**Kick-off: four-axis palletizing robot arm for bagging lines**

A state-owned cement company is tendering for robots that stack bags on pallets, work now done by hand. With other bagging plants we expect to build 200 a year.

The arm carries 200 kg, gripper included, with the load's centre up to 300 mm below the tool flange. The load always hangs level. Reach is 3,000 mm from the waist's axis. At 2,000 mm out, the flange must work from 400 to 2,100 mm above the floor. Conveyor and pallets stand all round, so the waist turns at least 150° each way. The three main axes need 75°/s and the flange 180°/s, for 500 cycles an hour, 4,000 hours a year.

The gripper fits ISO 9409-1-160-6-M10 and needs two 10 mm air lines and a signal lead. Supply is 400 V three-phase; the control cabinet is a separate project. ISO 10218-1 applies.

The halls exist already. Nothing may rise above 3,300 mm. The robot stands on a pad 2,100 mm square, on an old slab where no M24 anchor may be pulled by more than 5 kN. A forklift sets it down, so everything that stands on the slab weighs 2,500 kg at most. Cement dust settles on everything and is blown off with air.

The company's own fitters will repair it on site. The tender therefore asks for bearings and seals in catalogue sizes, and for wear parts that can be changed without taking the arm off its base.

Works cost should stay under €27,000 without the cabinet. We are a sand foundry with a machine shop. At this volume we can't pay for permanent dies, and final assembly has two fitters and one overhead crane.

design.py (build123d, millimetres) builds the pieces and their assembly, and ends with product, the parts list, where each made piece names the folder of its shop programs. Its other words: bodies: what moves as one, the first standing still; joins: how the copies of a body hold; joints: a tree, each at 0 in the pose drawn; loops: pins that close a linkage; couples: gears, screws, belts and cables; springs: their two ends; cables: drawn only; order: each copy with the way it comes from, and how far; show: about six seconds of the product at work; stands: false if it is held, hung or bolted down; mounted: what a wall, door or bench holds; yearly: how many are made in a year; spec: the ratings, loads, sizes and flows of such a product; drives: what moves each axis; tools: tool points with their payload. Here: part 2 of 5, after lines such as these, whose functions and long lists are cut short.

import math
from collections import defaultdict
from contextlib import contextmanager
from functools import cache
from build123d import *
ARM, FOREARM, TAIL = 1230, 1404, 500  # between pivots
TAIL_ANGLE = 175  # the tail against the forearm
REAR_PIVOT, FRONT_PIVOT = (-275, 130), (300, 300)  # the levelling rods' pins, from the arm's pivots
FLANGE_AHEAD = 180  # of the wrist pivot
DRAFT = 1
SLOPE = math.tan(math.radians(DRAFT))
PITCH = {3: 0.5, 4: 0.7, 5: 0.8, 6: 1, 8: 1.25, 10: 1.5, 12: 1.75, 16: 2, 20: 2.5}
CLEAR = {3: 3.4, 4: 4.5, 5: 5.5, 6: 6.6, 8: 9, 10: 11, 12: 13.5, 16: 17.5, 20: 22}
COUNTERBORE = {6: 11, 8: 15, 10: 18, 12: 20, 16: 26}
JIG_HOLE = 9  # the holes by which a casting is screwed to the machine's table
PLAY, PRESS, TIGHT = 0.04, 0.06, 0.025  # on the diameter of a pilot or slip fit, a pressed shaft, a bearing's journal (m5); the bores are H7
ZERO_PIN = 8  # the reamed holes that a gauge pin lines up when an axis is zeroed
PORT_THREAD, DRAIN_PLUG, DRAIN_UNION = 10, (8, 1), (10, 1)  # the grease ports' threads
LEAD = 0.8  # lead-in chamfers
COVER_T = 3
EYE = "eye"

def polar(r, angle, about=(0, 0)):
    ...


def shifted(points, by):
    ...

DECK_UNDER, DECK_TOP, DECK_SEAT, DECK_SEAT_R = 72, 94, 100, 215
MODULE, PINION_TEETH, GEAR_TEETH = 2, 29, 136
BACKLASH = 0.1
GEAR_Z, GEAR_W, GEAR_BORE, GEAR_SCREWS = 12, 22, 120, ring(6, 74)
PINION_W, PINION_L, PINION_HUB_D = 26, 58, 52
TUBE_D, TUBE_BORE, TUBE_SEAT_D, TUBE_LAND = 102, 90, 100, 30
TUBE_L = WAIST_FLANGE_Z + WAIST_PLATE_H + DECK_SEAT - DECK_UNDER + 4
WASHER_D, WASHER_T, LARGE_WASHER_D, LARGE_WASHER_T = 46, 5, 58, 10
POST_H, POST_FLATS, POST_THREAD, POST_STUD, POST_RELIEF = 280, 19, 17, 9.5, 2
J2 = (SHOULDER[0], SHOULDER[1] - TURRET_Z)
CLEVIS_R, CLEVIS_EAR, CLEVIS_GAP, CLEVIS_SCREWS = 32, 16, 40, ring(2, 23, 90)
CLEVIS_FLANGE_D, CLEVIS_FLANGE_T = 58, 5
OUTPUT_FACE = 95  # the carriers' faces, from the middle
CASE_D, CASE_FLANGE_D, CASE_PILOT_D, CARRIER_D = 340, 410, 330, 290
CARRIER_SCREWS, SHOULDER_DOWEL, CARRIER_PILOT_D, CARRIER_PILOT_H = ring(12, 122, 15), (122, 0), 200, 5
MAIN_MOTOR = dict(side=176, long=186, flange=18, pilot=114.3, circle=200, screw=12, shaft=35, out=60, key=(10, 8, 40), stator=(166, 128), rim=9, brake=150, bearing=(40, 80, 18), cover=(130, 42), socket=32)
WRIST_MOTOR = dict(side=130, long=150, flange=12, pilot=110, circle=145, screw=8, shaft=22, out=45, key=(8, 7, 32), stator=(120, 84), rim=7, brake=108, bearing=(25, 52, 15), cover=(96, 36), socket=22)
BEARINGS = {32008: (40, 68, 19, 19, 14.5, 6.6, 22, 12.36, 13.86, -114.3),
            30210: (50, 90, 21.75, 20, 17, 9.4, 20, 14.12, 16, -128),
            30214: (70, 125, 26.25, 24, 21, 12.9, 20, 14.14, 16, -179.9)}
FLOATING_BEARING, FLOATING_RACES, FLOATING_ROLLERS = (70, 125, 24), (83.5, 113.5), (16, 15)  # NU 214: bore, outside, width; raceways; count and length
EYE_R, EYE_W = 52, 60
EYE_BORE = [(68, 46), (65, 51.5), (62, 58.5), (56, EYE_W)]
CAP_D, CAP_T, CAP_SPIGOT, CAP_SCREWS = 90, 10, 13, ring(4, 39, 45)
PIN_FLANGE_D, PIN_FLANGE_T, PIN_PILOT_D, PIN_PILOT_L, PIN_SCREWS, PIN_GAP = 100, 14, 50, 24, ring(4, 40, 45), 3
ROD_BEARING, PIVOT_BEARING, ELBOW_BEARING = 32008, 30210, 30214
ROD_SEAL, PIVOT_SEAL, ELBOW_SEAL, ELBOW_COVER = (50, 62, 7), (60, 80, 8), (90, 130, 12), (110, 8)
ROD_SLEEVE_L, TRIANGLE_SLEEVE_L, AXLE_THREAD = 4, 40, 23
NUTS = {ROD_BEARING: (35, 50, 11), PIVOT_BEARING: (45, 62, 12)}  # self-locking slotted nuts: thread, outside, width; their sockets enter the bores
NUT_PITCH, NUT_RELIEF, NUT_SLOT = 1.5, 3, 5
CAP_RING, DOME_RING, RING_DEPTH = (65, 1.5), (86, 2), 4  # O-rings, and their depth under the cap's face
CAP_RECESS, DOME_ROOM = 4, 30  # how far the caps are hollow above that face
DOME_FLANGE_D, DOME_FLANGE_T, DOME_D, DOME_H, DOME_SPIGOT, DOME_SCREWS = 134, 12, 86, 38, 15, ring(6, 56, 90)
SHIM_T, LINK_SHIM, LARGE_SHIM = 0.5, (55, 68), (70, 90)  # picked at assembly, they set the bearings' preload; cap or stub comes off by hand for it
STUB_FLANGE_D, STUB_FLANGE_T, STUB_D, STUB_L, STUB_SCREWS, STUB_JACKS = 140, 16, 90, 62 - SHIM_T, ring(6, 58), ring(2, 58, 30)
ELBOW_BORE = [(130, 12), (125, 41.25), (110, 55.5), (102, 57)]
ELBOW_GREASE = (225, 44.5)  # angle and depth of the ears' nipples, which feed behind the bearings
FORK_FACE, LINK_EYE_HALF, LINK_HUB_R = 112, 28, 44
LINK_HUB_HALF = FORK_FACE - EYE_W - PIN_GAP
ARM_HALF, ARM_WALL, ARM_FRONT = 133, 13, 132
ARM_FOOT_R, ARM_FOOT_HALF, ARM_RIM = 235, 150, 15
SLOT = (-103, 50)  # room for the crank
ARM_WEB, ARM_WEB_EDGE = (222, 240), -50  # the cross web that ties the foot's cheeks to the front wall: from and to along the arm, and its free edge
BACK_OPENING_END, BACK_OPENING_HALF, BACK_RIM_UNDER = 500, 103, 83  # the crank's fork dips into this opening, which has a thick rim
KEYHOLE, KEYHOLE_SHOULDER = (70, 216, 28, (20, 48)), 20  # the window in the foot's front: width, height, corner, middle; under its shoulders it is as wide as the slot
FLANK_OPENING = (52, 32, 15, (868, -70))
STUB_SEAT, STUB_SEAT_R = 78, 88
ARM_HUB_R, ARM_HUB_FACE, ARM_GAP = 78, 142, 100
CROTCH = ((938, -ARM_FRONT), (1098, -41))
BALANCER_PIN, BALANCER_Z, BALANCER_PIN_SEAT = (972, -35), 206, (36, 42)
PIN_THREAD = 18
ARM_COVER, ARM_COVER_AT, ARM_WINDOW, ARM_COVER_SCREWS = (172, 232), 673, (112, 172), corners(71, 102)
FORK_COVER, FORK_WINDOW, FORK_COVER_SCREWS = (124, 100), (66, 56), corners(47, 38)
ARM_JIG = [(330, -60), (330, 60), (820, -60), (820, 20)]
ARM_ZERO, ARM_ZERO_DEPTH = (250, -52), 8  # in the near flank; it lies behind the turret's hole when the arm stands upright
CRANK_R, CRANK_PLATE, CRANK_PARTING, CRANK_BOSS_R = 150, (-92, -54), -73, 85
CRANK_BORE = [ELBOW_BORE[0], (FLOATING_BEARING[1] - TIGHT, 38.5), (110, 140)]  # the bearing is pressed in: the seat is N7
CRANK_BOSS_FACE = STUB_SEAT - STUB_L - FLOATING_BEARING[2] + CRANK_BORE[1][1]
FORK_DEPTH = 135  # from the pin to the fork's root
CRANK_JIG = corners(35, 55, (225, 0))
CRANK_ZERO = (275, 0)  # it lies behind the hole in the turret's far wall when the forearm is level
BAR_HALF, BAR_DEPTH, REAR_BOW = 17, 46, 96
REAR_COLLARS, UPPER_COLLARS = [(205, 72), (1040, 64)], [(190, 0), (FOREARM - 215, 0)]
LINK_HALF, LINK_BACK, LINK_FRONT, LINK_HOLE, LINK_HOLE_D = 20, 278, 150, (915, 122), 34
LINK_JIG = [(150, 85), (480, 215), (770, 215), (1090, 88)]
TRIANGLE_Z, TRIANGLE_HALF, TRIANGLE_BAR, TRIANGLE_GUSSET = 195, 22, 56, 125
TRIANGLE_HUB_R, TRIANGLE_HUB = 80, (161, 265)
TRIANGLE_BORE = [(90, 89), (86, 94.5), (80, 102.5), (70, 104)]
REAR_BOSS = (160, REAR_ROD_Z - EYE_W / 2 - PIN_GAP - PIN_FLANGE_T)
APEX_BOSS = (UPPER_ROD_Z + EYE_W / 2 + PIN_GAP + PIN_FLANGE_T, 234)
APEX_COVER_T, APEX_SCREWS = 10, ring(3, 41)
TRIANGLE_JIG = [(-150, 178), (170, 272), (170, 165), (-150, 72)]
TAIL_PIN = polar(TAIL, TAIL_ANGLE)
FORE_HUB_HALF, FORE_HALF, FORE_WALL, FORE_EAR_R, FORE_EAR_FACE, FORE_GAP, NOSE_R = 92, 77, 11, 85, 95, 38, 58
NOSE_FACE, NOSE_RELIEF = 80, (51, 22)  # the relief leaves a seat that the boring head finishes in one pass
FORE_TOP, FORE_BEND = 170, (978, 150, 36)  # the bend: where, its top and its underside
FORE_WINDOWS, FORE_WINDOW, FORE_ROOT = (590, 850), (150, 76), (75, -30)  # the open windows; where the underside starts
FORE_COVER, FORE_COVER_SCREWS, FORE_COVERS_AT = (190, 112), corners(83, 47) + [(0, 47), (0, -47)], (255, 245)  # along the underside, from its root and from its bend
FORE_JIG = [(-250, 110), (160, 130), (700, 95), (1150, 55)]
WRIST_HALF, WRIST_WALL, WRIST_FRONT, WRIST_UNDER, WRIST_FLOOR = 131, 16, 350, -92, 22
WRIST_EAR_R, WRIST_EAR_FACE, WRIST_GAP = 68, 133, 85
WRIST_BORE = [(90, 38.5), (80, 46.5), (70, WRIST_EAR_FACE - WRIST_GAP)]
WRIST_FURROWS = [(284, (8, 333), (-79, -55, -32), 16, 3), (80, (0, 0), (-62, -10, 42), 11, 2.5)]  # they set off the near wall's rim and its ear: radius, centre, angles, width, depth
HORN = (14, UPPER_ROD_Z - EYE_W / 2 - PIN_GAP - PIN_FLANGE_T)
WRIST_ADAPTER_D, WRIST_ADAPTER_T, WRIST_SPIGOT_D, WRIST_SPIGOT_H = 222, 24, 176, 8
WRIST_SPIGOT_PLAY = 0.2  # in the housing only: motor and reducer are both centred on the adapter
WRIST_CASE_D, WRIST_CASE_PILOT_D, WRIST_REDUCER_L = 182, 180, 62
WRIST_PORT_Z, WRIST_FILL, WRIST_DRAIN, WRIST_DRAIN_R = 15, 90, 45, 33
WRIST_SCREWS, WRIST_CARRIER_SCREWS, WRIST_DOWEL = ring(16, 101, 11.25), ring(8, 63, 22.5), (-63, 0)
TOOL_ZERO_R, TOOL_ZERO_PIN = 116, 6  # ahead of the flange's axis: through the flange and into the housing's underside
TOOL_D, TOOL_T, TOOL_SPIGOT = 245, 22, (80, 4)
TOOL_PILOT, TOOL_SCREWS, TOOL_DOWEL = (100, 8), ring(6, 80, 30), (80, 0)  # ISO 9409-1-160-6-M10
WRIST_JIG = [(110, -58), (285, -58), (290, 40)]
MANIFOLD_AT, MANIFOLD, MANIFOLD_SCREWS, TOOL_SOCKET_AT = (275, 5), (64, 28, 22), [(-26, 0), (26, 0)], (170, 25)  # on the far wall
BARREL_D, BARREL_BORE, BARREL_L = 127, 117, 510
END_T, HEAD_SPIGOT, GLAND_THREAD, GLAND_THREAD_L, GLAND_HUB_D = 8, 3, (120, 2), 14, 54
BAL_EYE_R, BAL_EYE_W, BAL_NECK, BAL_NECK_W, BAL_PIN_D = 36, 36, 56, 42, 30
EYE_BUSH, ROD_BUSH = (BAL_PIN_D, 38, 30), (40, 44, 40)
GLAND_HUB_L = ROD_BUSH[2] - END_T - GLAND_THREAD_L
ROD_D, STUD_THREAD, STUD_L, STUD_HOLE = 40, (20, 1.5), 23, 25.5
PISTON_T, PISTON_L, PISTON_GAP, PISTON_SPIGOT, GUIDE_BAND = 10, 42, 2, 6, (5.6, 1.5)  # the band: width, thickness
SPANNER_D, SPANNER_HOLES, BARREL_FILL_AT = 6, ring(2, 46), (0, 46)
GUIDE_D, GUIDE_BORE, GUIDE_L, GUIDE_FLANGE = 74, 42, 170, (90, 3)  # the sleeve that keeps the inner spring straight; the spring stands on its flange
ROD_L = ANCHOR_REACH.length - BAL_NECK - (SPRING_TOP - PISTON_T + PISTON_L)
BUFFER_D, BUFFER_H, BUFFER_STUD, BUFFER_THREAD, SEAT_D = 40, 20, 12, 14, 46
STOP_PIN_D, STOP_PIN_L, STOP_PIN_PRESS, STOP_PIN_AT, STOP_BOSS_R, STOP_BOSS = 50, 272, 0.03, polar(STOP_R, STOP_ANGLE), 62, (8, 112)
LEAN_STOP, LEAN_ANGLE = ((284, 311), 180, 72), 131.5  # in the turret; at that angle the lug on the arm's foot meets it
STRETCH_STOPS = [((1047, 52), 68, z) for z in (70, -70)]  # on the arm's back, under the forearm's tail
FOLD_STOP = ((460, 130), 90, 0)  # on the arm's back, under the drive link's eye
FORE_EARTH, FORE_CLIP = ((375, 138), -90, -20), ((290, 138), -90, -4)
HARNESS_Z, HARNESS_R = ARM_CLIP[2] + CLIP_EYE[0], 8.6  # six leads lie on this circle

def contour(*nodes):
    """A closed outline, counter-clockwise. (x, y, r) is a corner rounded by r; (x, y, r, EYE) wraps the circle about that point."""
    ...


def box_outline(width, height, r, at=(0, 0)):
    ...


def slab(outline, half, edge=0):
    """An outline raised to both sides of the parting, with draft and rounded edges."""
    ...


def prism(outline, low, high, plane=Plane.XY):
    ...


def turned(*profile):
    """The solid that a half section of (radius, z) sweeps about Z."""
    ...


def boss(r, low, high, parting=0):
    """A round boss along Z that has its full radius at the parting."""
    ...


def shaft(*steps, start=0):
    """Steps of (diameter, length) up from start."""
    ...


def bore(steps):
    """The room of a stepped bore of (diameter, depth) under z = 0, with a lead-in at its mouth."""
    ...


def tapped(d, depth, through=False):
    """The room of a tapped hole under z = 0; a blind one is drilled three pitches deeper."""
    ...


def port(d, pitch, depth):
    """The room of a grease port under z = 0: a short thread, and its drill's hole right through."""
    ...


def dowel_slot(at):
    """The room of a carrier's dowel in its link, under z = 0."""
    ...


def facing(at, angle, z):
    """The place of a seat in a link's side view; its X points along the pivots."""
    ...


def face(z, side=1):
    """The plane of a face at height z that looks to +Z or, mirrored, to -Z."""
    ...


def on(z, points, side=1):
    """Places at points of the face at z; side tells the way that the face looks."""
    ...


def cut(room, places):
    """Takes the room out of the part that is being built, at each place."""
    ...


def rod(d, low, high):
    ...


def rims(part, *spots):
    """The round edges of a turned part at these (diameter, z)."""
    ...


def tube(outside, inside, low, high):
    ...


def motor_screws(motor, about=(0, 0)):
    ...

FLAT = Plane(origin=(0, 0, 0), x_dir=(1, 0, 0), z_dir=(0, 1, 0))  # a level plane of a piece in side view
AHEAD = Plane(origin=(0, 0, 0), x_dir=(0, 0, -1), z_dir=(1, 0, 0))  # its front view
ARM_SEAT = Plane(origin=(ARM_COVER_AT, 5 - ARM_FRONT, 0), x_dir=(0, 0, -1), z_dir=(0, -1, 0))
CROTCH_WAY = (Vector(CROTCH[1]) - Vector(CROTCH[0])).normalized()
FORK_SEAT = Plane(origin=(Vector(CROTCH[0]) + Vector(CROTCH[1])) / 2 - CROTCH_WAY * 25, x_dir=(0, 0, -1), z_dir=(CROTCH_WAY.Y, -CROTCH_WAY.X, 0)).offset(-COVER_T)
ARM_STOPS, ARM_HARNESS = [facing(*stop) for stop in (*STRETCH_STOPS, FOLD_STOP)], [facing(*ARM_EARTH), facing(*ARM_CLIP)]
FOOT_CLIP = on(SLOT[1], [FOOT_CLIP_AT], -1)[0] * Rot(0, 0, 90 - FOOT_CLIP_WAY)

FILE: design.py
def fold_tongue():
    """It carries a buffer into the opening at the arm's back, between the crank's ears"""
    (x, y), _, _ = FOLD_STOP
    return prism(contour((x - 24, y - 33, 8), (x + 80, y - 33), (x + 80, y - 19), (x + 30, y, 10), (x - 24, y, 3)), -30, 30)


def lower_arm_body(stock=0):
    with BuildPart() as body:
        add(slab(contour((60, -215, 20), (265, -ARM_FRONT, 420), (1005, -ARM_FRONT, 500), (ARM, 0, ARM_HUB_R - 4, EYE), (1040, 35, 400), (270, 148, 420), (60, 215, 20)), ARM_HALF, 12))
        # the foot, dished on both sides for the reducers
        rim, foot = ARM_FOOT_R - ARM_RIM, ARM_FOOT_R - SLOPE * ARM_FOOT_HALF
        add(turned((0, -ARM_FOOT_HALF), (foot, -ARM_FOOT_HALF, 5), (ARM_FOOT_R, 0), (foot, ARM_FOOT_HALF, 5), (0, ARM_FOOT_HALF)))
        fillet(body.edges(Select.NEW), 8)
        # the stops' lug, wedge and tongue
        x, y = LEAN_STOP[0][0] - BUFFER_H - J2[0], LEAN_STOP[0][1] - SEAT_D / 2 - J2[1]
        with Locations(Rot(0, 0, -LEAN_ANGLE)):
            add(slab(contour((x - 104, y + 85), (x - 44, y, 10), (x, y, 3), (x, y + 65)), LEAN_STOP[2] + BUFFER_D / 2))
        x, y = STRETCH_STOPS[0][0]
        add(slab(contour((x - 72, y - 17), (x + 28, y - 17), (x + 28, y + 33), (x - 7, y + 33)), ARM_GAP - 6))
        add(fold_tongue())
        seat, spigot = OUTPUT_FACE + stock, CARRIER_PILOT_D / 2 + stock - PLAY / 2
        lean = 0.2 * bool(stock)
        add(turned((0, STUB_SEAT + stock), (STUB_SEAT_R - stock - 2 * lean, STUB_SEAT + stock), (STUB_SEAT_R - stock + 2 * lean, seat + CARRIER_PILOT_H), (spigot, seat + CARRIER_PILOT_H),
                   (spigot + lean, seat), (CARRIER_D / 2 - stock, seat), (CARRIER_D / 2 + 20, OUTPUT_FACE - 20, 10), (rim - 4, OUTPUT_FACE - 20, 10), (rim, ARM_FOOT_HALF + 1), (0, ARM_FOOT_HALF + 1)), mode=Mode.SUBTRACT)
        add(turned((0, -ARM_FOOT_HALF - 1), (rim, -ARM_FOOT_HALF - 1), (rim - 2, SLOT[0] - 15, 8), (0, SLOT[0] - 15)), mode=Mode.SUBTRACT)
        with Locations((ARM, 0)):
            add(boss(ARM_HUB_R + 2, -ARM_HUB_FACE - stock, ARM_HUB_FACE + stock))
        fillet(body.edges(Select.NEW), 5)
        with Locations(BALANCER_PIN):
            add(boss(36, -ARM_HUB_FACE - stock, ARM_HUB_FACE + stock))
        fillet(body.edges(Select.NEW), 5)
    return body.part


def lower_arm_room(stock=0):
    """The core: the hollow, the crank's slot, the fork and the windows."""
    inner, front = ARM_HALF - ARM_WALL, ARM_WALL + 3 - ARM_FRONT
    (x0, y0), (x1, y1) = CROTCH
    (web, root), end, half = ARM_WEB, BACK_OPENING_END, BACK_OPENING_HALF
    with BuildPart() as room:
        with BuildPart(mode=Mode.PRIVATE) as hollow:
            add(prism(contour((root, front, 14), (900, front, 14), (900, 41, 14), (end + 110, BACK_RIM_UNDER, 200), (end, BACK_RIM_UNDER, 200), (root, 126, 14)), -inner, inner))
            fillet([e for f in hollow.faces().filter_by(Axis.Z) for e in f.edges()], 10)
        add(hollow.part)
        add(prism(contour((880, front), (x0 - 2, front, 14), (x1 - 15, y1 + 8, 14), (x1 - 15, 26, 10), (1020, 24, 100), (880, 44)), -ARM_GAP + 8, ARM_GAP - 8))
        # the crank swings out at the back, over the web; a shell stays at the front
        add(prism(contour((-12, -270), (-12, -219), (75, -199, 100), (145, -156, 100), (web, -120, 20), (web, 270), (-270, 270), (-270, -270)), *SLOT))
        add(prism(contour((-SLOT[1], ARM_WEB_EDGE, 60), (-SLOT[0], ARM_WEB_EDGE, 10), (-SLOT[0], 270), (-SLOT[1], 270)), web - 20, root + 60, AHEAD))
        add(prism(contour((root, -half, 30), (end, -half, 60), (end, half, 60), (root, half, 30)), 60, 270, FLAT))
        for window in (KEYHOLE, (SLOT[1] - SLOT[0], 100, 25, (-sum(SLOT) / 2, KEYHOLE_SHOULDER - 50))):
            add(prism(box_outline(*window), 120, 270, Plane(origin=(0, 0, 0), x_dir=(0, 0, -1), z_dir=(0, -1, 0))))
        add(prism(box_outline(*FLANK_OPENING), 0, ARM_HALF + 5))
        add(rod(CASE_D + 16, -ARM_FOOT_HALF - 20, 0))
        add(rod(STUB_D - 2 * stock, 0, ARM_FOOT_HALF))
        # the fork
        at, angle, _ = STRETCH_STOPS[0]
        low, high = polar((x1 - at[0]) / math.sin(math.radians(angle)), angle - 90, at), polar(50, angle + 90, at)
        add(prism(contour((x0 - 32 * CROTCH_WAY.X, y0 - 32 * CROTCH_WAY.Y), (x0 - 32 * CROTCH_WAY.X, -170), (ARM + 120, -170), (ARM + 120, 120), (high[0], 120), high, (*low, 4), (x1, y1, 20)),
                  -ARM_GAP, ARM_GAP))
        with Locations((ARM, 0)):
            add(rod(STUB_D - 2 * stock, -ARM_HUB_FACE - 25, ARM_HUB_FACE + 25))
        add(prism(box_outline(70, 50, 20, (6 - HARNESS_Z, -4)), x1 - 40, x1 + 5, AHEAD))
        add(prism(box_outline(*FORK_WINDOW, 12), -27, 0, FORK_SEAT))
        add(prism(box_outline(FORK_COVER[0] + 6, FORK_COVER[1] + 6, 11), 0, 8, FORK_SEAT))
        add(prism(box_outline(*ARM_WINDOW, 20), -30, 0, ARM_SEAT))
        add(prism(box_outline(ARM_COVER[0] + 6, ARM_COVER[1] + 6, 12), 0, 35, ARM_SEAT))
        # the tongue, and the bosses for the harness
        add(fold_tongue(), mode=Mode.SUBTRACT)
        cut(rod(SEAT_D, -25, 0), ARM_HARNESS)
    return room.part


def make_lower_arm():
    with BuildPart() as arm:
        add(lower_arm_body())
        add(lower_arm_room(), mode=Mode.SUBTRACT)
        chamfer(rims(arm, (CARRIER_PILOT_D - PLAY, OUTPUT_FACE + CARRIER_PILOT_H), (STUB_D, STUB_SEAT)), LEAD)
        cut(tapped(16, 27), on(OUTPUT_FACE, CARRIER_SCREWS))
        cut(dowel_slot(SHOULDER_DOWEL), [(0, 0, OUTPUT_FACE)])
        cut(rod(ZERO_PIN, -ARM_ZERO_DEPTH, 0), on(ARM_HALF, [ARM_ZERO]))
        cut(tapped(10, 17), on(STUB_SEAT, STUB_SCREWS))
        for side in (1, -1):
            cut(bore([(STUB_D, 2)]), on(side * ARM_HUB_FACE, [(ARM, 0)], side))
            cut(tapped(10, 17), on(side * ARM_HUB_FACE, shifted(STUB_SCREWS, (ARM, 0)), side))
            cut(bore([(BALANCER_PIN_SEAT[0], ARM_HUB_FACE - ARM_GAP + 8)]), on(side * ARM_HUB_FACE, [BALANCER_PIN], side))
        cut(rod(JIG_HOLE, -ARM_HALF, ARM_HALF), ARM_JIG)
        cut(tapped(6, 14, True), [ARM_SEAT.location * Pos(p) for p in ARM_COVER_SCREWS] + [FORK_SEAT.location * Pos(p) for p in FORK_COVER_SCREWS])
        cut(tapped(6, 10), ARM_HARNESS + [FOOT_CLIP])
        cut(tapped(8, BUFFER_THREAD), ARM_STOPS)
    return arm.part


def crank_body(stock=0):
    low, high = CRANK_PLATE
    with BuildPart() as body:
        with Locations((0, 0, CRANK_PARTING)):
            add(slab(contour((0, 0, CRANK_R, EYE), (TAIL, 0, EYE_R - 6, EYE)), (high - low) / 2, 5))
        with BuildSketch(Plane.XY.offset(CRANK_PARTING)):
            add(contour((TAIL - FORK_DEPTH - 40, -66, 14), (TAIL, 0, EYE_R - 7, EYE), (TAIL - FORK_DEPTH - 40, 66, 14)))
        extrude(amount=-low - CRANK_PARTING, taper=DRAFT)
        add(boss(CRANK_BOSS_R, high - 5, CRANK_BOSS_FACE + stock, CRANK_PARTING))
        fillet(body.edges(Select.NEW), 8)
        add(boss(CARRIER_D / 2 - 2, -OUTPUT_FACE - stock, low + 5, CRANK_PARTING))
        add(boss(CARRIER_PILOT_D / 2 + stock, -OUTPUT_FACE - CARRIER_PILOT_H - stock, low, CRANK_PARTING) if stock else rod(CARRIER_PILOT_D - PLAY, -OUTPUT_FACE - CARRIER_PILOT_H, low))
        with Locations((TAIL, 0)):
            add(boss(EYE_R + 2, -FORK_FACE - stock, FORK_FACE + stock, CRANK_PARTING))
        fillet(body.edges(Select.NEW), 5)
    return body.part


def fork_gap(at, toward):
    """The room between the ears that hold the drive link; toward points from their root to the pin."""
    with BuildPart() as room:
        with Locations(Pos(at) * Rot(0, 0, toward) * Pos((90 - FORK_DEPTH) / 2, 0)):
            Box(FORK_DEPTH + 90, 260, 2 * (FORK_FACE - EYE_W))
    return room.part


def make_crank():
    with BuildPart() as crank:
        add(crank_body())
        add(fork_gap((TAIL, 0), 0), mode=Mode.SUBTRACT)
        chamfer(rims(crank, (CARRIER_PILOT_D - PLAY, -OUTPUT_FACE - CARRIER_PILOT_H)), LEAD)
        cut(bore(CRANK_BORE), [(0, 0, CRANK_BOSS_FACE)])
        cut(tapped(16, 27), on(-OUTPUT_FACE, CARRIER_SCREWS, -1))
        cut(dowel_slot(SHOULDER_DOWEL), on(-OUTPUT_FACE, [(0, 0)], -1))
        cut(rod(ZERO_PIN, *CRANK_PLATE), [CRANK_ZERO])
        for side in (1, -1):
            cut(eye_room(), on(side * FORK_FACE, [(TAIL, 0)], side))
        cut(rod(JIG_HOLE, *CRANK_PLATE), CRANK_JIG)
    return crank.part


# ================================================================ Drive link, levelling rods and triangle

@cache
def eye_room():
    """The bore of a rod's or fork's eye, with the holes for its cap."""
    with BuildPart() as room:
        add(bore(EYE_BORE))
        with Locations(*CAP_SCREWS):
            add(tapped(5, 12))
    return room.part


def drive_link_body(stock=0):
    with BuildPart() as body:
        add(slab(contour((0, 0, EYE_R - 6, EYE), (385, LINK_FRONT, 420), (790, LINK_FRONT, 140), (895, 38, 80), (995, 72, 100), (ARM, 0, EYE_R - 6, EYE),
                         (910, LINK_BACK, 420), (340, LINK_BACK, 420)), LINK_HALF, 6))
        with Locations((0, 0), (ARM, 0)):
            add(boss(EYE_R, -LINK_EYE_HALF, LINK_EYE_HALF))
        fillet(body.edges(Select.NEW), 6)
        with Locations((0, 0), (ARM, 0)):
            add(boss(LINK_HUB_R, -LINK_HUB_HALF - stock, LINK_HUB_HALF + stock))
        fillet(body.edges(Select.NEW), 4)
    return body.part


def make_drive_link():
    with BuildPart() as link:
        add(drive_link_body())
        for side in (1, -1):
            cut(bore([(bore_of(ROD_BEARING), LINK_HUB_HALF)]), on(side * LINK_HUB_HALF, [(0, 0), (ARM, 0)], side))
        with Locations(LINK_HOLE):
            Hole(LINK_HOLE_D / 2)
        with Locations(*LINK_JIG):
            Hole(JIG_HOLE / 2)
    return link.part


def rear_rod_body(stock=0):
    d = BAR_DEPTH / 2
    with BuildPart() as body:
        add(slab(contour((0, 0, d + 4, EYE), (270, REAR_BOW - d, 600), (950, REAR_BOW - d, 600), (ARM, 0, d + 4, EYE), (955, REAR_BOW + d, 640), (265, REAR_BOW + d, 640)), BAR_HALF, 8))
        for at, lean in zip(REAR_COLLARS, (14, -14)):
            with Locations(Pos(at) * Rot(0, 0, lean)):
                add(slab(box_outline(30, BAR_DEPTH + 20, 8), BAR_HALF + 5, 4))
        with Locations((0, 0), (ARM, 0)):
            add(boss(EYE_R - 2, -EYE_W / 2 - stock, EYE_W / 2 + stock))
        fillet(body.edges(Select.NEW), 8)
    return body.part


def make_rear_rod():
    with BuildPart() as part:
        add(rear_rod_body())
        cut(eye_room(), on(EYE_W / 2, [(0, 0), (ARM, 0)]))
        with Locations(*REAR_COLLARS):
            Hole(JIG_HOLE / 2)
    return part.part


def upper_rod_body(stock=0):
    d = BAR_DEPTH / 2 + 2
    with BuildPart() as body:
        add(slab(contour((0, 0, 44, EYE), (95, -d, 150), (FOREARM - 95, -d, 150), (FOREARM, 0, 44, EYE), (FOREARM - 95, d, 150), (95, d, 150)), BAR_HALF, 4))
        for side in (1, -1):  # the web lies back between its flanges
            with BuildSketch(face(BAR_HALF, side)):
                with Locations((FOREARM / 2, 0)):
                    SlotOverall(FOREARM - 130, 2 * d - 20)
            extrude(amount=-5, taper=15, mode=Mode.SUBTRACT)
            fillet(body.edges(Select.LAST).group_by(Axis.Z)[0 if side > 0 else -1], 3)
        with Locations(*UPPER_COLLARS):
            add(slab(box_outline(40, 2 * d + 9, 12), BAR_HALF - 7, 4))
        with Locations((0, 0), (FOREARM, 0)):
            add(boss(EYE_R, -EYE_W / 2 - stock, EYE_W / 2 + stock))
        fillet(body.edges(Select.NEW), 4)
    return body.part


def make_upper_rod():
    with BuildPart() as part:
        add(upper_rod_body())
        cut(eye_room(), on(-EYE_W / 2, [(0, 0)], -1) + on(EYE_W / 2, [(FOREARM, 0)]))
        with Locations(*UPPER_COLLARS):
            Hole(JIG_HOLE / 2)
    return part.part


def triangle_body(stock=0):
    with BuildPart() as body:
        for a, b in (((0, 0), FRONT_PIVOT), (FRONT_PIVOT, REAR_PIVOT), (REAR_PIVOT, (0, 0))):
            add(slab(contour((*a, TRIANGLE_BAR / 2, EYE), (*b, TRIANGLE_BAR / 2, EYE)), TRIANGLE_HALF, 6))
        for a, b in (((0, 0), FRONT_PIVOT), (FRONT_PIVOT, REAR_PIVOT), (REAR_PIVOT, (0, 0))):  # the webs lie back between their flanges
            along = (Vector(b) - Vector(a)).normalized()
            ends = [Vector(a) + along * 105, Vector(b) - along * 105]
            for side in (1, -1):
                with BuildSketch(Plane.XY.offset(side * TRIANGLE_HALF)):
                    add(contour(*[(end.X, end.Y, TRIANGLE_BAR / 2 - 13, EYE) for end in ends]))
                extrude(amount=-5 * side, taper=15, mode=Mode.SUBTRACT)
                fillet(body.edges(Select.LAST).group_by(Axis.Z)[0 if side > 0 else -1], 3)
        legs = [Vector(REAR_PIVOT) + (Vector(end) - Vector(REAR_PIVOT)).normalized() * TRIANGLE_GUSSET for end in ((0, 0), FRONT_PIVOT)]
        add(slab(contour((*REAR_PIVOT, 6), *[(leg.X, leg.Y, 6) for leg in legs]), TRIANGLE_HALF - 7, 4))
        for at, r, (low, high) in (((0, 0), TRIANGLE_HUB_R, TRIANGLE_HUB), (REAR_PIVOT, EYE_R, REAR_BOSS), (FRONT_PIVOT, EYE_R, APEX_BOSS)):
            with Locations(at):
                add(boss(r, low - TRIANGLE_Z - stock, high - TRIANGLE_Z + stock))
            fillet(body.edges(Select.NEW), 4)
    return body.part


def make_triangle():
    hub, rear, apex = ([z - TRIANGLE_Z for z in faces] for faces in (TRIANGLE_HUB, REAR_BOSS, APEX_BOSS))
    with BuildPart() as part:
        add(triangle_body())
        cut(bore(TRIANGLE_BORE), on(hub[1], [(0, 0)]))
        cut(tapped(8, 16), on(hub[1], DOME_SCREWS))
        cut(bore([(PIN_PILOT_D, rear[1] - rear[0])]), on(rear[1], [REAR_PIVOT]))
        cut(tapped(8, 22), on(rear[1], shifted(PIN_SCREWS, REAR_PIVOT)))
        cut(bore([(PIN_PILOT_D, apex[1] - apex[0])]), on(apex[0], [FRONT_PIVOT], -1))
        cut(tapped(8, 22), on(apex[0], shifted(PIN_SCREWS, FRONT_PIVOT), -1))
        cut(tapped(6, 12), on(apex[1], shifted(APEX_SCREWS, FRONT_PIVOT)))
        with Locations(*TRIANGLE_JIG):
            Hole(JIG_HOLE / 2)
    return part.part


# ================================================================ Forearm and wrist

FORE_HARNESS = [facing(*FORE_EARTH), facing(*FORE_CLIP)]
ELBOW_NIPPLES = [facing(polar(FORE_EAR_R + 0.2, ELBOW_GREASE[0]), ELBOW_GREASE[0], side * (FORE_EAR_FACE - ELBOW_GREASE[1])) for side in (1, -1)]


def under_seat(start, end, along):
    """The seat of a cover, sunk 2 into the underside between two points."""
    ahead = (Vector(end) - Vector(start)).normalized()
    return Plane(origin=Vector(start) + ahead * along, x_dir=ahead, z_dir=ahead.rotate(Axis.Z, -90)).offset(-2)


FORE_KNEE = (FORE_BEND[0], FORE_BEND[2])
FORE_SEATS = [under_seat(*ends, along) for ends, along in zip(((FORE_ROOT, FORE_KNEE), (FORE_KNEE, polar(NOSE_R - 4, -102.5, (FOREARM, 0)))), FORE_COVERS_AT)]


def forearm_body(stock=0):
    bend, top, under = FORE_BEND
    with BuildPart() as body:
        extrude(contour((*TAIL_PIN, EYE_R - 6, EYE), (-105, -8, 40), (-40, -62, 60), (*FORE_ROOT, 60), (bend, under, 120), (FOREARM, 0, NOSE_R - 4, EYE), (bend, top, 120), (-225, FORE_TOP + 6, 260)),
                amount=FORE_HUB_HALF, taper=DRAFT)
        # the beam is narrower than the hub, from a slanting crease on
        with BuildSketch(Plane(origin=(118, -30, 0), x_dir=(math.cos(math.radians(-24)), math.sin(math.radians(-24)), 0), z_dir=(-math.sin(math.radians(24)), -math.cos(math.radians(24)), 0))):
            add(contour((-20, FORE_HUB_HALF + 5), (40, FORE_HALF), (1500, FORE_HALF), (1500, FORE_HUB_HALF + 5)))
        extrude(amount=900, both=True, mode=Mode.SUBTRACT)
        flanks = [f for f in body.faces() if f.normal_at().Z > 0.9]
        fillet([e for f in flanks for e in f.edges() if sum(e in g.edges() for g in flanks) == 1], 8)
        add(boss(FORE_EAR_R + 1, 0, FORE_EAR_FACE + stock))
        fillet(body.edges(Select.NEW), 2)
        with Locations(TAIL_PIN):
            add(boss(EYE_R + 2, 0, FORK_FACE + stock))
        fillet(body.edges(Select.NEW), 5)
        with Locations((FOREARM, 0)):
            add(boss(NOSE_R, 0, NOSE_FACE + stock))
        fillet(body.edges(Select.NEW), 2)
        mirror(about=Plane.XY)
    return body.part


def forearm_room(stock=0):
    """The core: the hollow beam, open between the ears and at its windows."""
    bend, top, under = FORE_BEND
    wall = FORE_WALL + 1
    with BuildPart() as room:
        add(prism(contour((-345, 30, 12), (-190, 10, 100), (-95, 10), (-70, 75, 20), (70, 75, 20), (95, -29 + wall), (bend, under + wall, 130), (FOREARM - 75, -28, 12), (FOREARM - 75, 57, 12),
                          (bend, top - wall, 110), (-222, FORE_TOP + 6 - wall, 250), (-345, 108, 12)), FORE_WALL - FORE_HALF, FORE_HALF - FORE_WALL))
        fillet([e for f in room.faces().filter_by(Axis.Z) for e in f.edges()], 6)
        add(prism(contour((-110, -120), (130, -120), (130, 100), (-110, 100)), -FORE_GAP, FORE_GAP))
        add(rod(ELBOW_BORE[-1][0] - 2 * stock, -FORE_EAR_FACE - 25, FORE_EAR_FACE + 25))
        add(fork_gap(TAIL_PIN, TAIL_ANGLE))
        for x in FORE_WINDOWS:
            add(prism(box_outline(*FORE_WINDOW, FORE_WINDOW[1] / 2 - 1, (x, 0)), -60, 70, FLAT))
        for seat in FORE_SEATS:
            add(prism(box_outline(*FORE_WINDOW, FORE_WINDOW[1] / 2 - 1), -25, 0, seat))
            add(prism(box_outline(FORE_COVER[0] + 6, FORE_COVER[1] + 6, 12), 0, 10, seat))
        # the wrist's cables leave above the nose
        add(prism(box_outline(100, 84, 25, (FOREARM - 130, 0)), 40, 130, FLAT))
        cut(rod(SEAT_D, -25, 0), FORE_HARNESS)
    return room.part


def make_forearm():
    with BuildPart() as arm:
        add(forearm_body())
        add(forearm_room(), mode=Mode.SUBTRACT)
        for side in (1, -1):
            cut(bore(ELBOW_BORE), on(side * FORE_EAR_FACE, [(0, 0)], side))
            cut(eye_room(), on(side * FORK_FACE, [TAIL_PIN], side))
            cut(bore([NOSE_RELIEF] * (side > 0) + [(bore_of(PIVOT_BEARING), NOSE_FACE)]), on(side * NOSE_FACE, [(FOREARM, 0)], side))
        cut(rod(JIG_HOLE, -FORE_HUB_HALF, FORE_HUB_HALF), FORE_JIG)
        cut(tapped(6, 10), FORE_HARNESS)
        cut(tapped(6, FORE_WALL + 2, True), [seat.location * Pos(p) for seat in FORE_SEATS for p in FORE_COVER_SCREWS])
        cut(port(6, PITCH[6], FORE_EAR_R - ELBOW_BORE[-1][0] / 2), ELBOW_NIPPLES)
    return arm.part


FAR_WALL = Location(face(WRIST_HALF, -1))  # its Y points down
WRIST_ZERO = facing((FLANGE_AHEAD + TOOL_ZERO_R, WRIST_UNDER + 3), -90, 0)

def wrist_body(stock=0):
    under, half, front = WRIST_UNDER + 3, WRIST_HALF, WRIST_FRONT
    with BuildPart() as body:
        add(slab(contour((0, 0, WRIST_EAR_R - 5, EYE), (18, under, 20), (front, under, 10), (front, 290, 20), (272, 290, 20), (195, 108, 260)), half, 6))
        add(prism(contour((-90, -half - 1), (front - 37, -half - 1, 16), (front + 1, 37 - half, 16), (front + 1, half - 37, 16), (front - 37, half + 1, 16), (-90, half + 1)), -120, 320, FLAT), mode=Mode.INTERSECT)
        # the top slopes down from the horn to the far side
        add(prism(contour((-half - 5, -120), (half + 5, -120), (half + 5, 78), (-HORN[0] - 22, 222, 30), (-HORN[0] - 12, 300), (-HORN[1] + 4, 300), (-HORN[1] + 4, 243, 8), (-half - 5, 205)), -100, 380, AHEAD), mode=Mode.INTERSECT)
        for r, about, angles, wide, deep in WRIST_FURROWS:
            with BuildSketch(face(half)):
                SlotArc(Edge.make_three_point_arc(*[polar(r, a, about) for a in angles]), wide)
            extrude(amount=-deep, taper=30, mode=Mode.SUBTRACT)
        add(boss(WRIST_EAR_R + 1, -WRIST_EAR_FACE - stock, WRIST_EAR_FACE + stock))
        with Locations(FRONT_PIVOT):
            add(boss(EYE_R + 1, HORN[0], HORN[1] + stock))
        fillet(body.edges(Select.NEW), 3)
        with Locations(FLAT.location * Pos(FLANGE_AHEAD, 0)):
            add(rod(WRIST_ADAPTER_D + 2, WRIST_UNDER - stock, under + 10))
    return body.part


def wrist_room(stock=0):
    """The core: the tub for the motor, the gap for the forearm and the windows."""
    inner, front, floor = WRIST_HALF - WRIST_WALL, WRIST_FRONT - WRIST_WALL, WRIST_UNDER + WRIST_FLOOR
    with BuildPart() as room:
        add(prism(contour((78, -inner, 12), (front - 28, -inner, 12), (front, 28 - inner, 12), (front, inner - 28, 12), (front - 28, inner, 12), (78, inner, 12)), floor, 330, FLAT))
        add(prism(contour((-inner - 1, floor - 1), (inner + 30, floor - 1), (inner + 30, 340), (-HORN[0] + 8, 340), (-HORN[0] + 8, 236), (-HORN[0] - 30, 222), (-inner - 1, 178)), 0, 380, AHEAD), mode=Mode.INTERSECT)
        add(prism(contour((-110, -130), (64, -130), (64, floor), (110, floor), (110, 130), (-110, 130)), -WRIST_GAP, WRIST_GAP))
        add(prism(contour((92, -42, 6), (266, -42, 22), (266, 135, 10), (190, 62, 250), (92, 14, 6)), 0, WRIST_HALF + 20))
        add(prism(contour((-38, -38, 8), (56, -38, 8), (56, 78, 20), (0, 104, 30), (-38, 86, 20)), front - 10, WRIST_FRONT + 25, AHEAD))
        with Locations(FLAT.location * Pos(FLANGE_AHEAD, 0)):
            add(rod(WRIST_SPIGOT_D - 2 * stock, WRIST_UNDER - 30, floor + 5))
        add(rod(WRIST_BORE[-1][0] - 2 * stock, -WRIST_EAR_FACE - 25, WRIST_EAR_FACE + 25))
    return room.part


def make_wrist_housing():
    with BuildPart() as wrist:
        add(wrist_body())
        add(wrist_room(), mode=Mode.SUBTRACT)
        for side in (1, -1):
            cut(bore(WRIST_BORE), on(side * WRIST_EAR_FACE, [(0, 0)], side))
            cut(tapped(8, 18), on(side * WRIST_EAR_FACE, DOME_SCREWS, side))
        cut(bore([(PIN_PILOT_D, HORN[1] - HORN[0])]), on(HORN[1], [FRONT_PIVOT]))
        cut(tapped(8, 22), on(HORN[1], shifted(PIN_SCREWS, FRONT_PIVOT)))
        under = FLAT.location * Pos(FLANGE_AHEAD, 0, WRIST_UNDER) * Rot(180, 0, 0)
        cut(bore([(WRIST_SPIGOT_D, 2)]), [under])
        cut(tapped(8, WRIST_FLOOR, True), [under * Pos(p) for p in WRIST_SCREWS])
        cut(tapped(6, WRIST_WALL + 1, True), [FAR_WALL * Pos(p) for p in shifted(MANIFOLD_SCREWS, MANIFOLD_AT)])
        cut(tapped(16, WRIST_WALL + 1, True), [FAR_WALL * Pos(TOOL_SOCKET_AT)])
        cut(rod(TOOL_ZERO_PIN, -10, 1), [WRIST_ZERO])
        cut(rod(JIG_HOLE, -WRIST_HALF, WRIST_HALF), WRIST_JIG)
    return wrist.part


# ================================================================ Waist gears and cable tube

def gear_outline(teeth):
    """Involute teeth, the first on +X."""
    pitch, pressure = MODULE * teeth / 2, math.radians(20)
    base, tip, root = pitch * math.cos(pressure), pitch + MODULE, pitch - 1.25 * MODULE

    def half(r):
        lean = math.acos(base / max(r, base))
        return math.degrees((math.pi * MODULE / 2 - BACKLASH) / (2 * pitch) + math.tan(pressure) - pressure - math.tan(lean) + lean)

    radii = [root + (tip - root) * k / 5 for k in range(6)]
    with BuildSketch() as sketch:
        with BuildLine():
            for k in range(teeth):
                at, step = 360 * k / teeth, 360 / teeth
                for side in (1, -1):
                    Spline(*[polar(r, at + side * half(r)) for r in radii])
                ThreePointArc(polar(tip, at - half(tip)), polar(tip, at), polar(tip, at + half(tip)))
                ThreePointArc(polar(root, at + half(root)), polar(root, at + step / 2), polar(root, at + step - half(root)))
        make_face()
    return sketch.sketch


def keyed_bore(motor, low, high):
    """The room of a motor's shaft and its DIN 6885 key, on +X."""
    with BuildPart() as room:
        add(rod(motor["shaft"], low, high))
        with Locations((0, 0, low)):
            Box(key_top(motor) + 0.3, motor["key"][0], high - low, align=(Align.MIN, Align.CENTER, Align.MIN))
    return room.part


def key_top(motor):
    return motor["shaft"] / 2 + 3


def make_centre_gear():
    with BuildPart() as gear:
        extrude(gear_outline(GEAR_TEETH), amount=GEAR_W)
        cut(bore([(GEAR_BORE, GEAR_W)]), on(0, [(0, 0)], -1))
        with Locations(*on(GEAR_W, GEAR_SCREWS)):
            CounterBoreHole(CLEAR[8] / 2, COUNTERBORE[8] / 2, 9)
    return gear.part


def make_pinion():
    with BuildPart() as pinion:
        extrude(gear_outline(PINION_TEETH), amount=PINION_W)
        add(rod(PINION_HUB_D, PINION_W, PINION_L))
        cut(bore([(MAIN_MOTOR["shaft"], PINION_L)]), [(0, 0, PINION_L)])
        add(keyed_bore(MAIN_MOTOR, 0, PINION_L), mode=Mode.SUBTRACT)
    return pinion.part


def end_washer(d, thick):
    with BuildPart() as washer:
        add(tube(d, CLEAR[10], 0, thick))
        chamfer(rims(washer, (d, thick)), LEAD)
    return washer.part


def make_end_washer():
    return end_washer(WASHER_D, WASHER_T)


def make_large_end_washer():
    return end_washer(LARGE_WASHER_D, LARGE_WASHER_T)


def make_cable_tube():
    seat = DECK_SEAT + CARRIER_PILOT_H - DECK_UNDER
    with BuildPart() as part:
        add(shaft((TUBE_SEAT_D + PRESS, seat), (TUBE_D, TUBE_L - seat - TUBE_LAND), (TUBE_SEAT_D, TUBE_LAND)))
        Hole(TUBE_BORE / 2)
        chamfer(rims(part, (TUBE_SEAT_D + PRESS, 0), (TUBE_SEAT_D, TUBE_L), (TUBE_BORE, 0), (TUBE_BORE, TUBE_L)), 1.5)
    return part.part


def make_stop_pin():
    with BuildPart() as pin:
        add(rod(STOP_PIN_D + STOP_PIN_PRESS, 0, STOP_PIN_L))
        chamfer(pin.edges().filter_by(GeomType.CIRCLE), 1.5)
    return pin.part


def make_clamp_post():
    with BuildPart() as post:
        add(hexagon(POST_FLATS, 0, POST_H))
        add(shaft((8, POST_STUD - POST_RELIEF), (8 - 1.6 * PITCH[8], POST_RELIEF), start=-POST_STUD))
        chamfer(rims(post, (8, -POST_STUD)), 0.5)
        cut(tapped(6, POST_THREAD), on(POST_H, [(0, 0)]))
    return post.part


# ================================================================ Shafts, sleeves and caps of the pivots

def bore_of(number):
    return BEARINGS[number][0]


def width_of(number):
    return BEARINGS[number][2]


def first_back(number, steps):
    """How deep the back of the first inner ring lies in a stepped bore whose shoulder holds the outer ring's front."""
    return steps[0][1] - BEARINGS[number][4] + width_of(number)


def journal(number, sleeve):
    """The steps that take two bearings, their sleeve and the nut; the thread's relief lies inside the second bearing."""
    thread, _, wide = NUTS[number]
    return (bore_of(number) + TIGHT, 2 * width_of(number) + sleeve - NUT_RELIEF), (thread - 1.6 * NUT_PITCH, NUT_RELIEF), (thread, wide + 1)


ROD_JOURNAL, TRIANGLE_JOURNAL = journal(ROD_BEARING, ROD_SLEEVE_L), journal(PIVOT_BEARING, TRIANGLE_SLEEVE_L)
PIN_SHOULDER = PIN_FLANGE_T + PIN_GAP + EYE_W - first_back(ROD_BEARING, EYE_BORE)
PIN_TOP = PIN_SHOULDER + sum(long for _, long in ROD_JOURNAL)
TRIANGLE_SHOULDER = TRIANGLE_HUB[1] - first_back(PIVOT_BEARING, TRIANGLE_BORE) - ARM_HUB_FACE
TRIANGLE_TOP = TRIANGLE_SHOULDER + sum(long for _, long in TRIANGLE_JOURNAL)
STUB_END = STUB_L + SHIM_T + BEARINGS[ELBOW_BEARING][3]


def lead_ins(part, steps, shoulder, top):
    """Chamfers the ends of a journal and of its thread."""
    chamfer(rims(part, (steps[0][0], shoulder + steps[0][1]), (steps[-1][0], top)), 1)


def make_rod_pin():
    with BuildPart() as pin:
        add(shaft((PIN_PILOT_D - PLAY, PIN_PILOT_L), (PIN_FLANGE_D, PIN_FLANGE_T), (ROD_SEAL[0], PIN_SHOULDER - PIN_FLANGE_T), *ROD_JOURNAL, start=-PIN_PILOT_L))
        chamfer(rims(pin, (PIN_PILOT_D - PLAY, -PIN_PILOT_L), (PIN_FLANGE_D, PIN_FLANGE_T), (ROD_SEAL[0], PIN_SHOULDER)), 1)
        lead_ins(pin, ROD_JOURNAL, PIN_SHOULDER, PIN_TOP)
        with Locations(*on(PIN_FLANGE_T, PIN_SCREWS)):
            CounterBoreHole(CLEAR[8] / 2, COUNTERBORE[8] / 2, 8.5, PIN_FLANGE_T)
    return pin.part


def stub(d):
    """With a journal of that diameter; two threads in the flange jack it out."""
    with BuildPart() as part:
        add(shaft((d, STUB_END - STUB_L), (STUB_D - PLAY, STUB_L), (STUB_FLANGE_D, STUB_FLANGE_T), start=-STUB_END))
        chamfer(rims(part, (d, -STUB_END), (STUB_D - PLAY, -STUB_L), (STUB_FLANGE_D, STUB_FLANGE_T)), 1)
        add(ring_groove(STUB_D, DOME_RING), mode=Mode.SUBTRACT)
        with Locations(*on(STUB_FLANGE_T, STUB_SCREWS)):
            CounterBoreHole(CLEAR[10] / 2, COUNTERBORE[10] / 2, 10.5, STUB_FLANGE_T)
        cut(tapped(10, STUB_FLANGE_T, True), on(STUB_FLANGE_T, STUB_JACKS))
    return part.part


def make_stub_shaft():
    """The far stub of the elbow. It slides into its bearing, so that it can be drawn to change the shim; the preload clamps the inner ring against its shoulder."""
    return stub(bore_of(ELBOW_BEARING) - PLAY)


def make_crank_stub():
    """The floating bearing's inner ring is pressed onto it on the bench, and passes the seal with it."""
    return stub(FLOATING_BEARING[0] + TIGHT)


def make_triangle_shaft():
    """The near stub of the elbow, which goes on outward to carry the triangle."""
    with BuildPart() as part:
        add(make_stub_shaft())
        add(shaft((PIVOT_SEAL[0], TRIANGLE_SHOULDER - STUB_FLANGE_T), *TRIANGLE_JOURNAL, start=STUB_FLANGE_T))
        chamfer(rims(part, (PIVOT_SEAL[0], TRIANGLE_SHOULDER)), 1)
        lead_ins(part, TRIANGLE_JOURNAL, TRIANGLE_SHOULDER, TRIANGLE_TOP)
    return part.part


# From the link's middle to the backs of its inner rings
LINK_SHOULDER = FORK_FACE - CAP_SPIGOT - SHIM_T - width_of(ROD_BEARING)
WRIST_SHOULDER = WRIST_EAR_FACE - DOME_SPIGOT - SHIM_T - width_of(PIVOT_BEARING)


def axle_half(number, shoulder):
    """An axle ends short of its inner rings' fronts, so that the end washers clamp rings, spacers and link."""
    return shoulder + BEARINGS[number][3] - 0.5


def axle(number, shoulder):
    """A plain shaft that slides through a link, its two spacers and its two bearings."""
    d, half = bore_of(number) - PLAY, axle_half(number, shoulder)
    with BuildPart() as part:
        add(rod(d, -half, half))
        chamfer(part.edges().filter_by(GeomType.CIRCLE), 1)
        cut(tapped(10, AXLE_THREAD), [face(half, side).location for side in (1, -1)])
    return part.part


def make_link_shaft():
    return axle(ROD_BEARING, LINK_SHOULDER)


def make_wrist_shaft():
    return axle(PIVOT_BEARING, WRIST_SHOULDER)


def spacer(number, seal, long):
    """Stands between a link's face and an inner ring, and is the land of the seal."""
    inside = bore_of(number) + 0.1
    with BuildPart() as part:
        add(tube(seal[0], inside, 0, long))
        chamfer(rims(part, (seal[0], 0), (seal[0], long)), LEAD)
    return part.part


def make_link_spacer():
    return spacer(ROD_BEARING, ROD_SEAL, LINK_SHOULDER - LINK_HUB_HALF)


def make_wrist_spacer():
    return spacer(PIVOT_BEARING, PIVOT_SEAL, WRIST_SHOULDER - NOSE_FACE)


def sleeve(number, long):
    """Stands between the backs of two outer rings."""
    outside = BEARINGS[number][1] - 0.2
    with BuildPart() as part:
        add(tube(outside, BEARINGS[number][1] * 0.87 // 1, 0, long))
        chamfer(rims(part, (outside, 0), (outside, long)), 0.5)
    return part.part


def make_rod_sleeve():
    return sleeve(ROD_BEARING, ROD_SLEEVE_L)


def make_triangle_sleeve():
    return sleeve(PIVOT_BEARING, TRIANGLE_SLEEVE_L)


def ring_groove(d, o_ring):
    """The room of an O-ring on a spigot of diameter d."""
    cord = o_ring[1]
    return tube(d + 2, d - 1.6 * cord, -RING_DEPTH - 0.7 * cord, -RING_DEPTH + 0.7 * cord)


def make_pivot_cap():
    d = EYE_BORE[0][0]
    with BuildPart() as cap:
        add(shaft((d - PLAY, CAP_SPIGOT), (CAP_D, CAP_T), start=-CAP_SPIGOT))
        chamfer(rims(cap, (CAP_D, CAP_T), (d - PLAY, -CAP_SPIGOT)), 0.5)
        add(shaft((EYE_BORE[1][0], CAP_SPIGOT - 7), (d - 8, 7 + CAP_RECESS), start=-CAP_SPIGOT), mode=Mode.SUBTRACT)
        add(ring_groove(d, CAP_RING), mode=Mode.SUBTRACT)
        cut(tapped(6, CAP_T, True), [(0, 0, CAP_T)])
        cut(rod(CLEAR[5], 0, CAP_T), CAP_SCREWS)
    return cap.part


def make_dome_cap():
    d = TRIANGLE_BORE[0][0]
    with BuildPart() as cap:
        add(shaft((d - PLAY, DOME_SPIGOT), (DOME_FLANGE_D, DOME_FLANGE_T), (DOME_D, DOME_H - DOME_FLANGE_T), start=-DOME_SPIGOT))
        fillet(rims(cap, (DOME_D, DOME_H)), 5)
        chamfer(rims(cap, (DOME_FLANGE_D, DOME_FLANGE_T), (d - PLAY, -DOME_SPIGOT)), LEAD)
        add(shaft((TRIANGLE_BORE[1][0], DOME_SPIGOT - 8), (d - 14, 8 + DOME_ROOM), start=-DOME_SPIGOT), mode=Mode.SUBTRACT)
        add(ring_groove(d, DOME_RING), mode=Mode.SUBTRACT)
        cut(tapped(6, DOME_H, True), [(0, 0, DOME_H)])
        with Locations(*on(DOME_FLANGE_T, DOME_SCREWS)):
            CounterBoreHole(CLEAR[8] / 2, COUNTERBORE[8] / 2, 8, DOME_FLANGE_T)
    return cap.part


def make_apex_cover():
    with BuildPart() as cover:
        add(shaft((PIN_PILOT_D - 0.2, 6), (PIN_FLANGE_D, APEX_COVER_T), start=-6))
        chamfer(rims(cover, (PIN_FLANGE_D, APEX_COVER_T), (PIN_PILOT_D - 0.2, -6)), 1)
        with Locations(*on(APEX_COVER_T, APEX_SCREWS)):
            CounterBoreHole(CLEAR[6] / 2, COUNTERBORE[6] / 2, 6.5, APEX_COVER_T)
    return cover.part


# ================================================================ Wrist adapter and tool flange

WRIST_FILL_PORT = facing(polar(WRIST_ADAPTER_D / 2, WRIST_FILL), WRIST_FILL, WRIST_PORT_Z)
WRIST_DRAIN_PORT = facing(polar(TOOL_D / 2, WRIST_DRAIN), WRIST_DRAIN, WRIST_PORT_Z)
WRIST_DRAIN_WELL = Pos(*polar(WRIST_DRAIN_R, WRIST_DRAIN), TOOL_T + TOOL_SPIGOT[1])


def make_wrist_adapter():
    top = WRIST_ADAPTER_T + WRIST_SPIGOT_H
    with BuildPart() as adapter:
        add(shaft((WRIST_ADAPTER_D, WRIST_ADAPTER_T), (WRIST_SPIGOT_D - WRIST_SPIGOT_PLAY, WRIST_SPIGOT_H)))
        chamfer(rims(adapter, (WRIST_SPIGOT_D - WRIST_SPIGOT_PLAY, top)), LEAD)
        cut(bore([(WRIST_CASE_PILOT_D, 6)]), on(0, [(0, 0)], -1))
        cut(bore([(WRIST_MOTOR["pilot"], top)]), [(0, 0, top)])
        cut(rod(CLEAR[8], 0, WRIST_ADAPTER_T), WRIST_SCREWS)
        cut(tapped(8, 16), on(top, motor_screws(WRIST_MOTOR)))
        cut(port(6, PITCH[6], (WRIST_ADAPTER_D - WRIST_MOTOR["pilot"]) / 2 + 1), [WRIST_FILL_PORT])
    return adapter.part


def make_tool_flange():
    """Its face, on z = 0, is ISO 9409-1-160-6-M10."""
    d, high = TOOL_SPIGOT
    with BuildPart() as flange:
        add(shaft((TOOL_D, TOOL_T), (d - PLAY, high)))
        chamfer(rims(flange, (TOOL_D, 0), (TOOL_D, TOOL_T), (d - PLAY, TOOL_T + high)), 1)
        cut(bore([TOOL_PILOT]), on(0, [(0, 0)], -1))
        with Locations(*on(0, WRIST_CARRIER_SCREWS, -1)):
            CounterBoreHole(CLEAR[10] / 2, COUNTERBORE[10] / 2, 11, TOOL_T)
        cut(tapped(10, TOOL_T, True), on(TOOL_T, TOOL_SCREWS))
        cut(rod(10, 0, TOOL_T), [TOOL_DOWEL])
        cut(dowel_slot(WRIST_DOWEL), [(0, 0, TOOL_T)])
        cut(rod(TOOL_ZERO_PIN, 0, TOOL_T), [(0, -TOOL_ZERO_R)])
        cut(port(*DRAIN_PLUG, TOOL_D / 2 - WRIST_DRAIN_R + 4), [WRIST_DRAIN_PORT])
        cut(rod(6, WRIST_PORT_Z - TOOL_T - high, 0), [WRIST_DRAIN_WELL])
    return flange.part


# ================================================================ Balancers; Z runs from the upper pin to the lower

def stud():
    """A threaded stud on z = 0, with its relief."""
    d, pitch = STUD_THREAD
    with BuildPart() as part:
        add(shaft((d - 1.6 * pitch, 2 * pitch), (d, STUD_L - 2 * pitch)))
        chamfer(rims(part, (d, STUD_L)), 1)
    return part.part


def stud_hole(depth):
    """The room for a stud under z = 0, drilled to depth."""
    d, pitch = STUD_THREAD
    return shaft((d - pitch, depth - STUD_HOLE), (d, STUD_HOLE), start=-depth)


def make_balancer_eye():
    """Its neck points to +X."""
    with BuildPart() as eye:
        with BuildSketch() as outline:
            Circle(BAL_EYE_R)
            Rectangle(BAL_NECK, BAL_NECK_W, align=(Align.MIN, Align.CENTER))
            fillet([v for v in outline.vertices() if v.X < BAL_EYE_R], 9)
        extrude(amount=BAL_EYE_W / 2, both=True)
        cut(bore([(EYE_BUSH[1], BAL_EYE_W)]), [(0, 0, BAL_EYE_W / 2)])
        cut(stud_hole(STUD_HOLE + 3 * STUD_THREAD[1]), [Plane.YZ.offset(BAL_NECK).location])
    return eye.part


def make_barrel():
    d, pitch = GLAND_THREAD
    with BuildPart() as barrel:
        add(tube(BARREL_D, BARREL_BORE, 0, BARREL_L))
        chamfer(rims(barrel, (BARREL_D, 0)), 2)
        add(shaft((d - pitch, 6), (d, GLAND_THREAD_L + 3), start=BARREL_L - GLAND_THREAD_L - 9), mode=Mode.SUBTRACT)
    return barrel.part


def make_barrel_head():
    with BuildPart() as head:
        add(shaft((BARREL_D, END_T), (BARREL_BORE - 0.4, HEAD_SPIGOT)))
        chamfer(rims(head, (BARREL_D, 0), (BARREL_D, END_T), (BARREL_BORE - 0.4, END_T + HEAD_SPIGOT)), 1.5)
        with Locations(face(0, -1)):
            add(stud())
        cut(tapped(6, END_T + HEAD_SPIGOT, True), on(0, [BARREL_FILL_AT], -1))
    return head.part


def make_gland():
    d, pitch = GLAND_THREAD
    with BuildPart() as gland:
        add(shaft((GLAND_HUB_D, GLAND_HUB_L), (d, GLAND_THREAD_L - 2 * pitch), (d - 1.5 * pitch, 2 * pitch), (BARREL_D, END_T), start=-GLAND_THREAD_L - GLAND_HUB_L))
        chamfer(rims(gland, (GLAND_HUB_D, -GLAND_THREAD_L - GLAND_HUB_L), (d, -GLAND_THREAD_L), (BARREL_D, END_T)), 1.5)
        cut(bore([(ROD_BUSH[1], ROD_BUSH[2])]), [(0, 0, END_T)])
        with Locations(*SPANNER_HOLES):  # they vent the barrel too
            Hole(SPANNER_D / 2)
    return gland.part


def band_room(outside, spare=0):
    wide, thick = GUIDE_BAND
    return tube(outside, BARREL_BORE - 2 * thick - 0.2, (PISTON_T - wide - spare) / 2, (PISTON_T + wide + spare) / 2)


def make_piston():
    """It runs on its guide band; the spigot centres the inner spring, and the hub enters the guide sleeve."""
    d = BARREL_BORE - 1.4
    with BuildPart() as piston:
        add(shaft((d, PISTON_T), (GUIDE_D, PISTON_SPIGOT), (ROD_D, PISTON_L - PISTON_T - PISTON_SPIGOT)))
        chamfer(rims(piston, (d, 0), (GUIDE_D, PISTON_T + PISTON_SPIGOT), (ROD_D, PISTON_L)), LEAD)
        add(band_room(BARREL_BORE, 0.2), mode=Mode.SUBTRACT)
        cut(stud_hole(PISTON_L), [(0, 0, PISTON_L)])
        with Locations(*SPANNER_HOLES):  # air and grease pass through them
            Hole(SPANNER_D / 2)
    return piston.part


def make_guide_sleeve():
    """Its flange lies on z = 0, round the gland's hub."""
    flange, thick = GUIDE_FLANGE
    with BuildPart() as part:
        add(shaft((flange, thick), (GUIDE_D, GUIDE_L - thick)))
        chamfer(rims(part, (GUIDE_D, GUIDE_L)), 4)
        cut(bore([(GLAND_HUB_D + 0.2, GLAND_HUB_L + 1), (GUIDE_BORE, GUIDE_L)]), on(0, [(0, 0)], -1))
    return part.part


def make_piston_rod():
    with BuildPart() as part:
        add(rod(ROD_D - PLAY, 0, ROD_L))
        chamfer(part.edges().filter_by(GeomType.CIRCLE), 1.5)
        with Locations(face(0, -1), face(ROD_L)):
            add(stud())
    return part.part


PIN_COLLAR = BALANCER_Z - BAL_EYE_W / 2 - 0.25 - ARM_HUB_FACE
PIN_END = PIN_COLLAR + BAL_EYE_W + 0.5


def make_balancer_pin():
    d, long = BALANCER_PIN_SEAT
    with BuildPart() as pin:
        add(shaft((d + PRESS, long), (WASHER_D, PIN_COLLAR), (BAL_PIN_D - PLAY, PIN_END - PIN_COLLAR), start=-long))
        chamfer(rims(pin, (d + PRESS, -long), (BAL_PIN_D - PLAY, PIN_END)), LEAD)
        cut(tapped(10, PIN_THREAD), [(0, 0, PIN_END)])
    return pin.part


def make_clevis_pin():
    long = CLEVIS_GAP + 2 * CLEVIS_EAR
    with BuildPart() as pin:
        add(shaft((BAL_PIN_D - PLAY, long), (CLEVIS_FLANGE_D, CLEVIS_FLANGE_T), start=-long))
        chamfer(rims(pin, (BAL_PIN_D - PLAY, -long), (CLEVIS_FLANGE_D, CLEVIS_FLANGE_T)), LEAD)
        cut(rod(CLEAR[6], 0, CLEVIS_FLANGE_T), CLEVIS_SCREWS)
    return pin.part


# ================================================================ Covers and the battery board

def sheet(size, screws, holes=(), thick=COVER_T, corner=8, centre=(0, 0)):
    """A flat cover with holes for its M6 screws, and others as (diameter, points)."""
    with BuildPart() as part:
        with BuildSketch():
            with Locations(centre):
                RectangleRounded(*size, corner)
            for d, points in [(CLEAR[6], screws)] * bool(screws) + list(holes):
                with Locations(*points):
                    Circle(d / 2, mode=Mode.SUBTRACT)
        extrude(amount=thick)
    return part.part
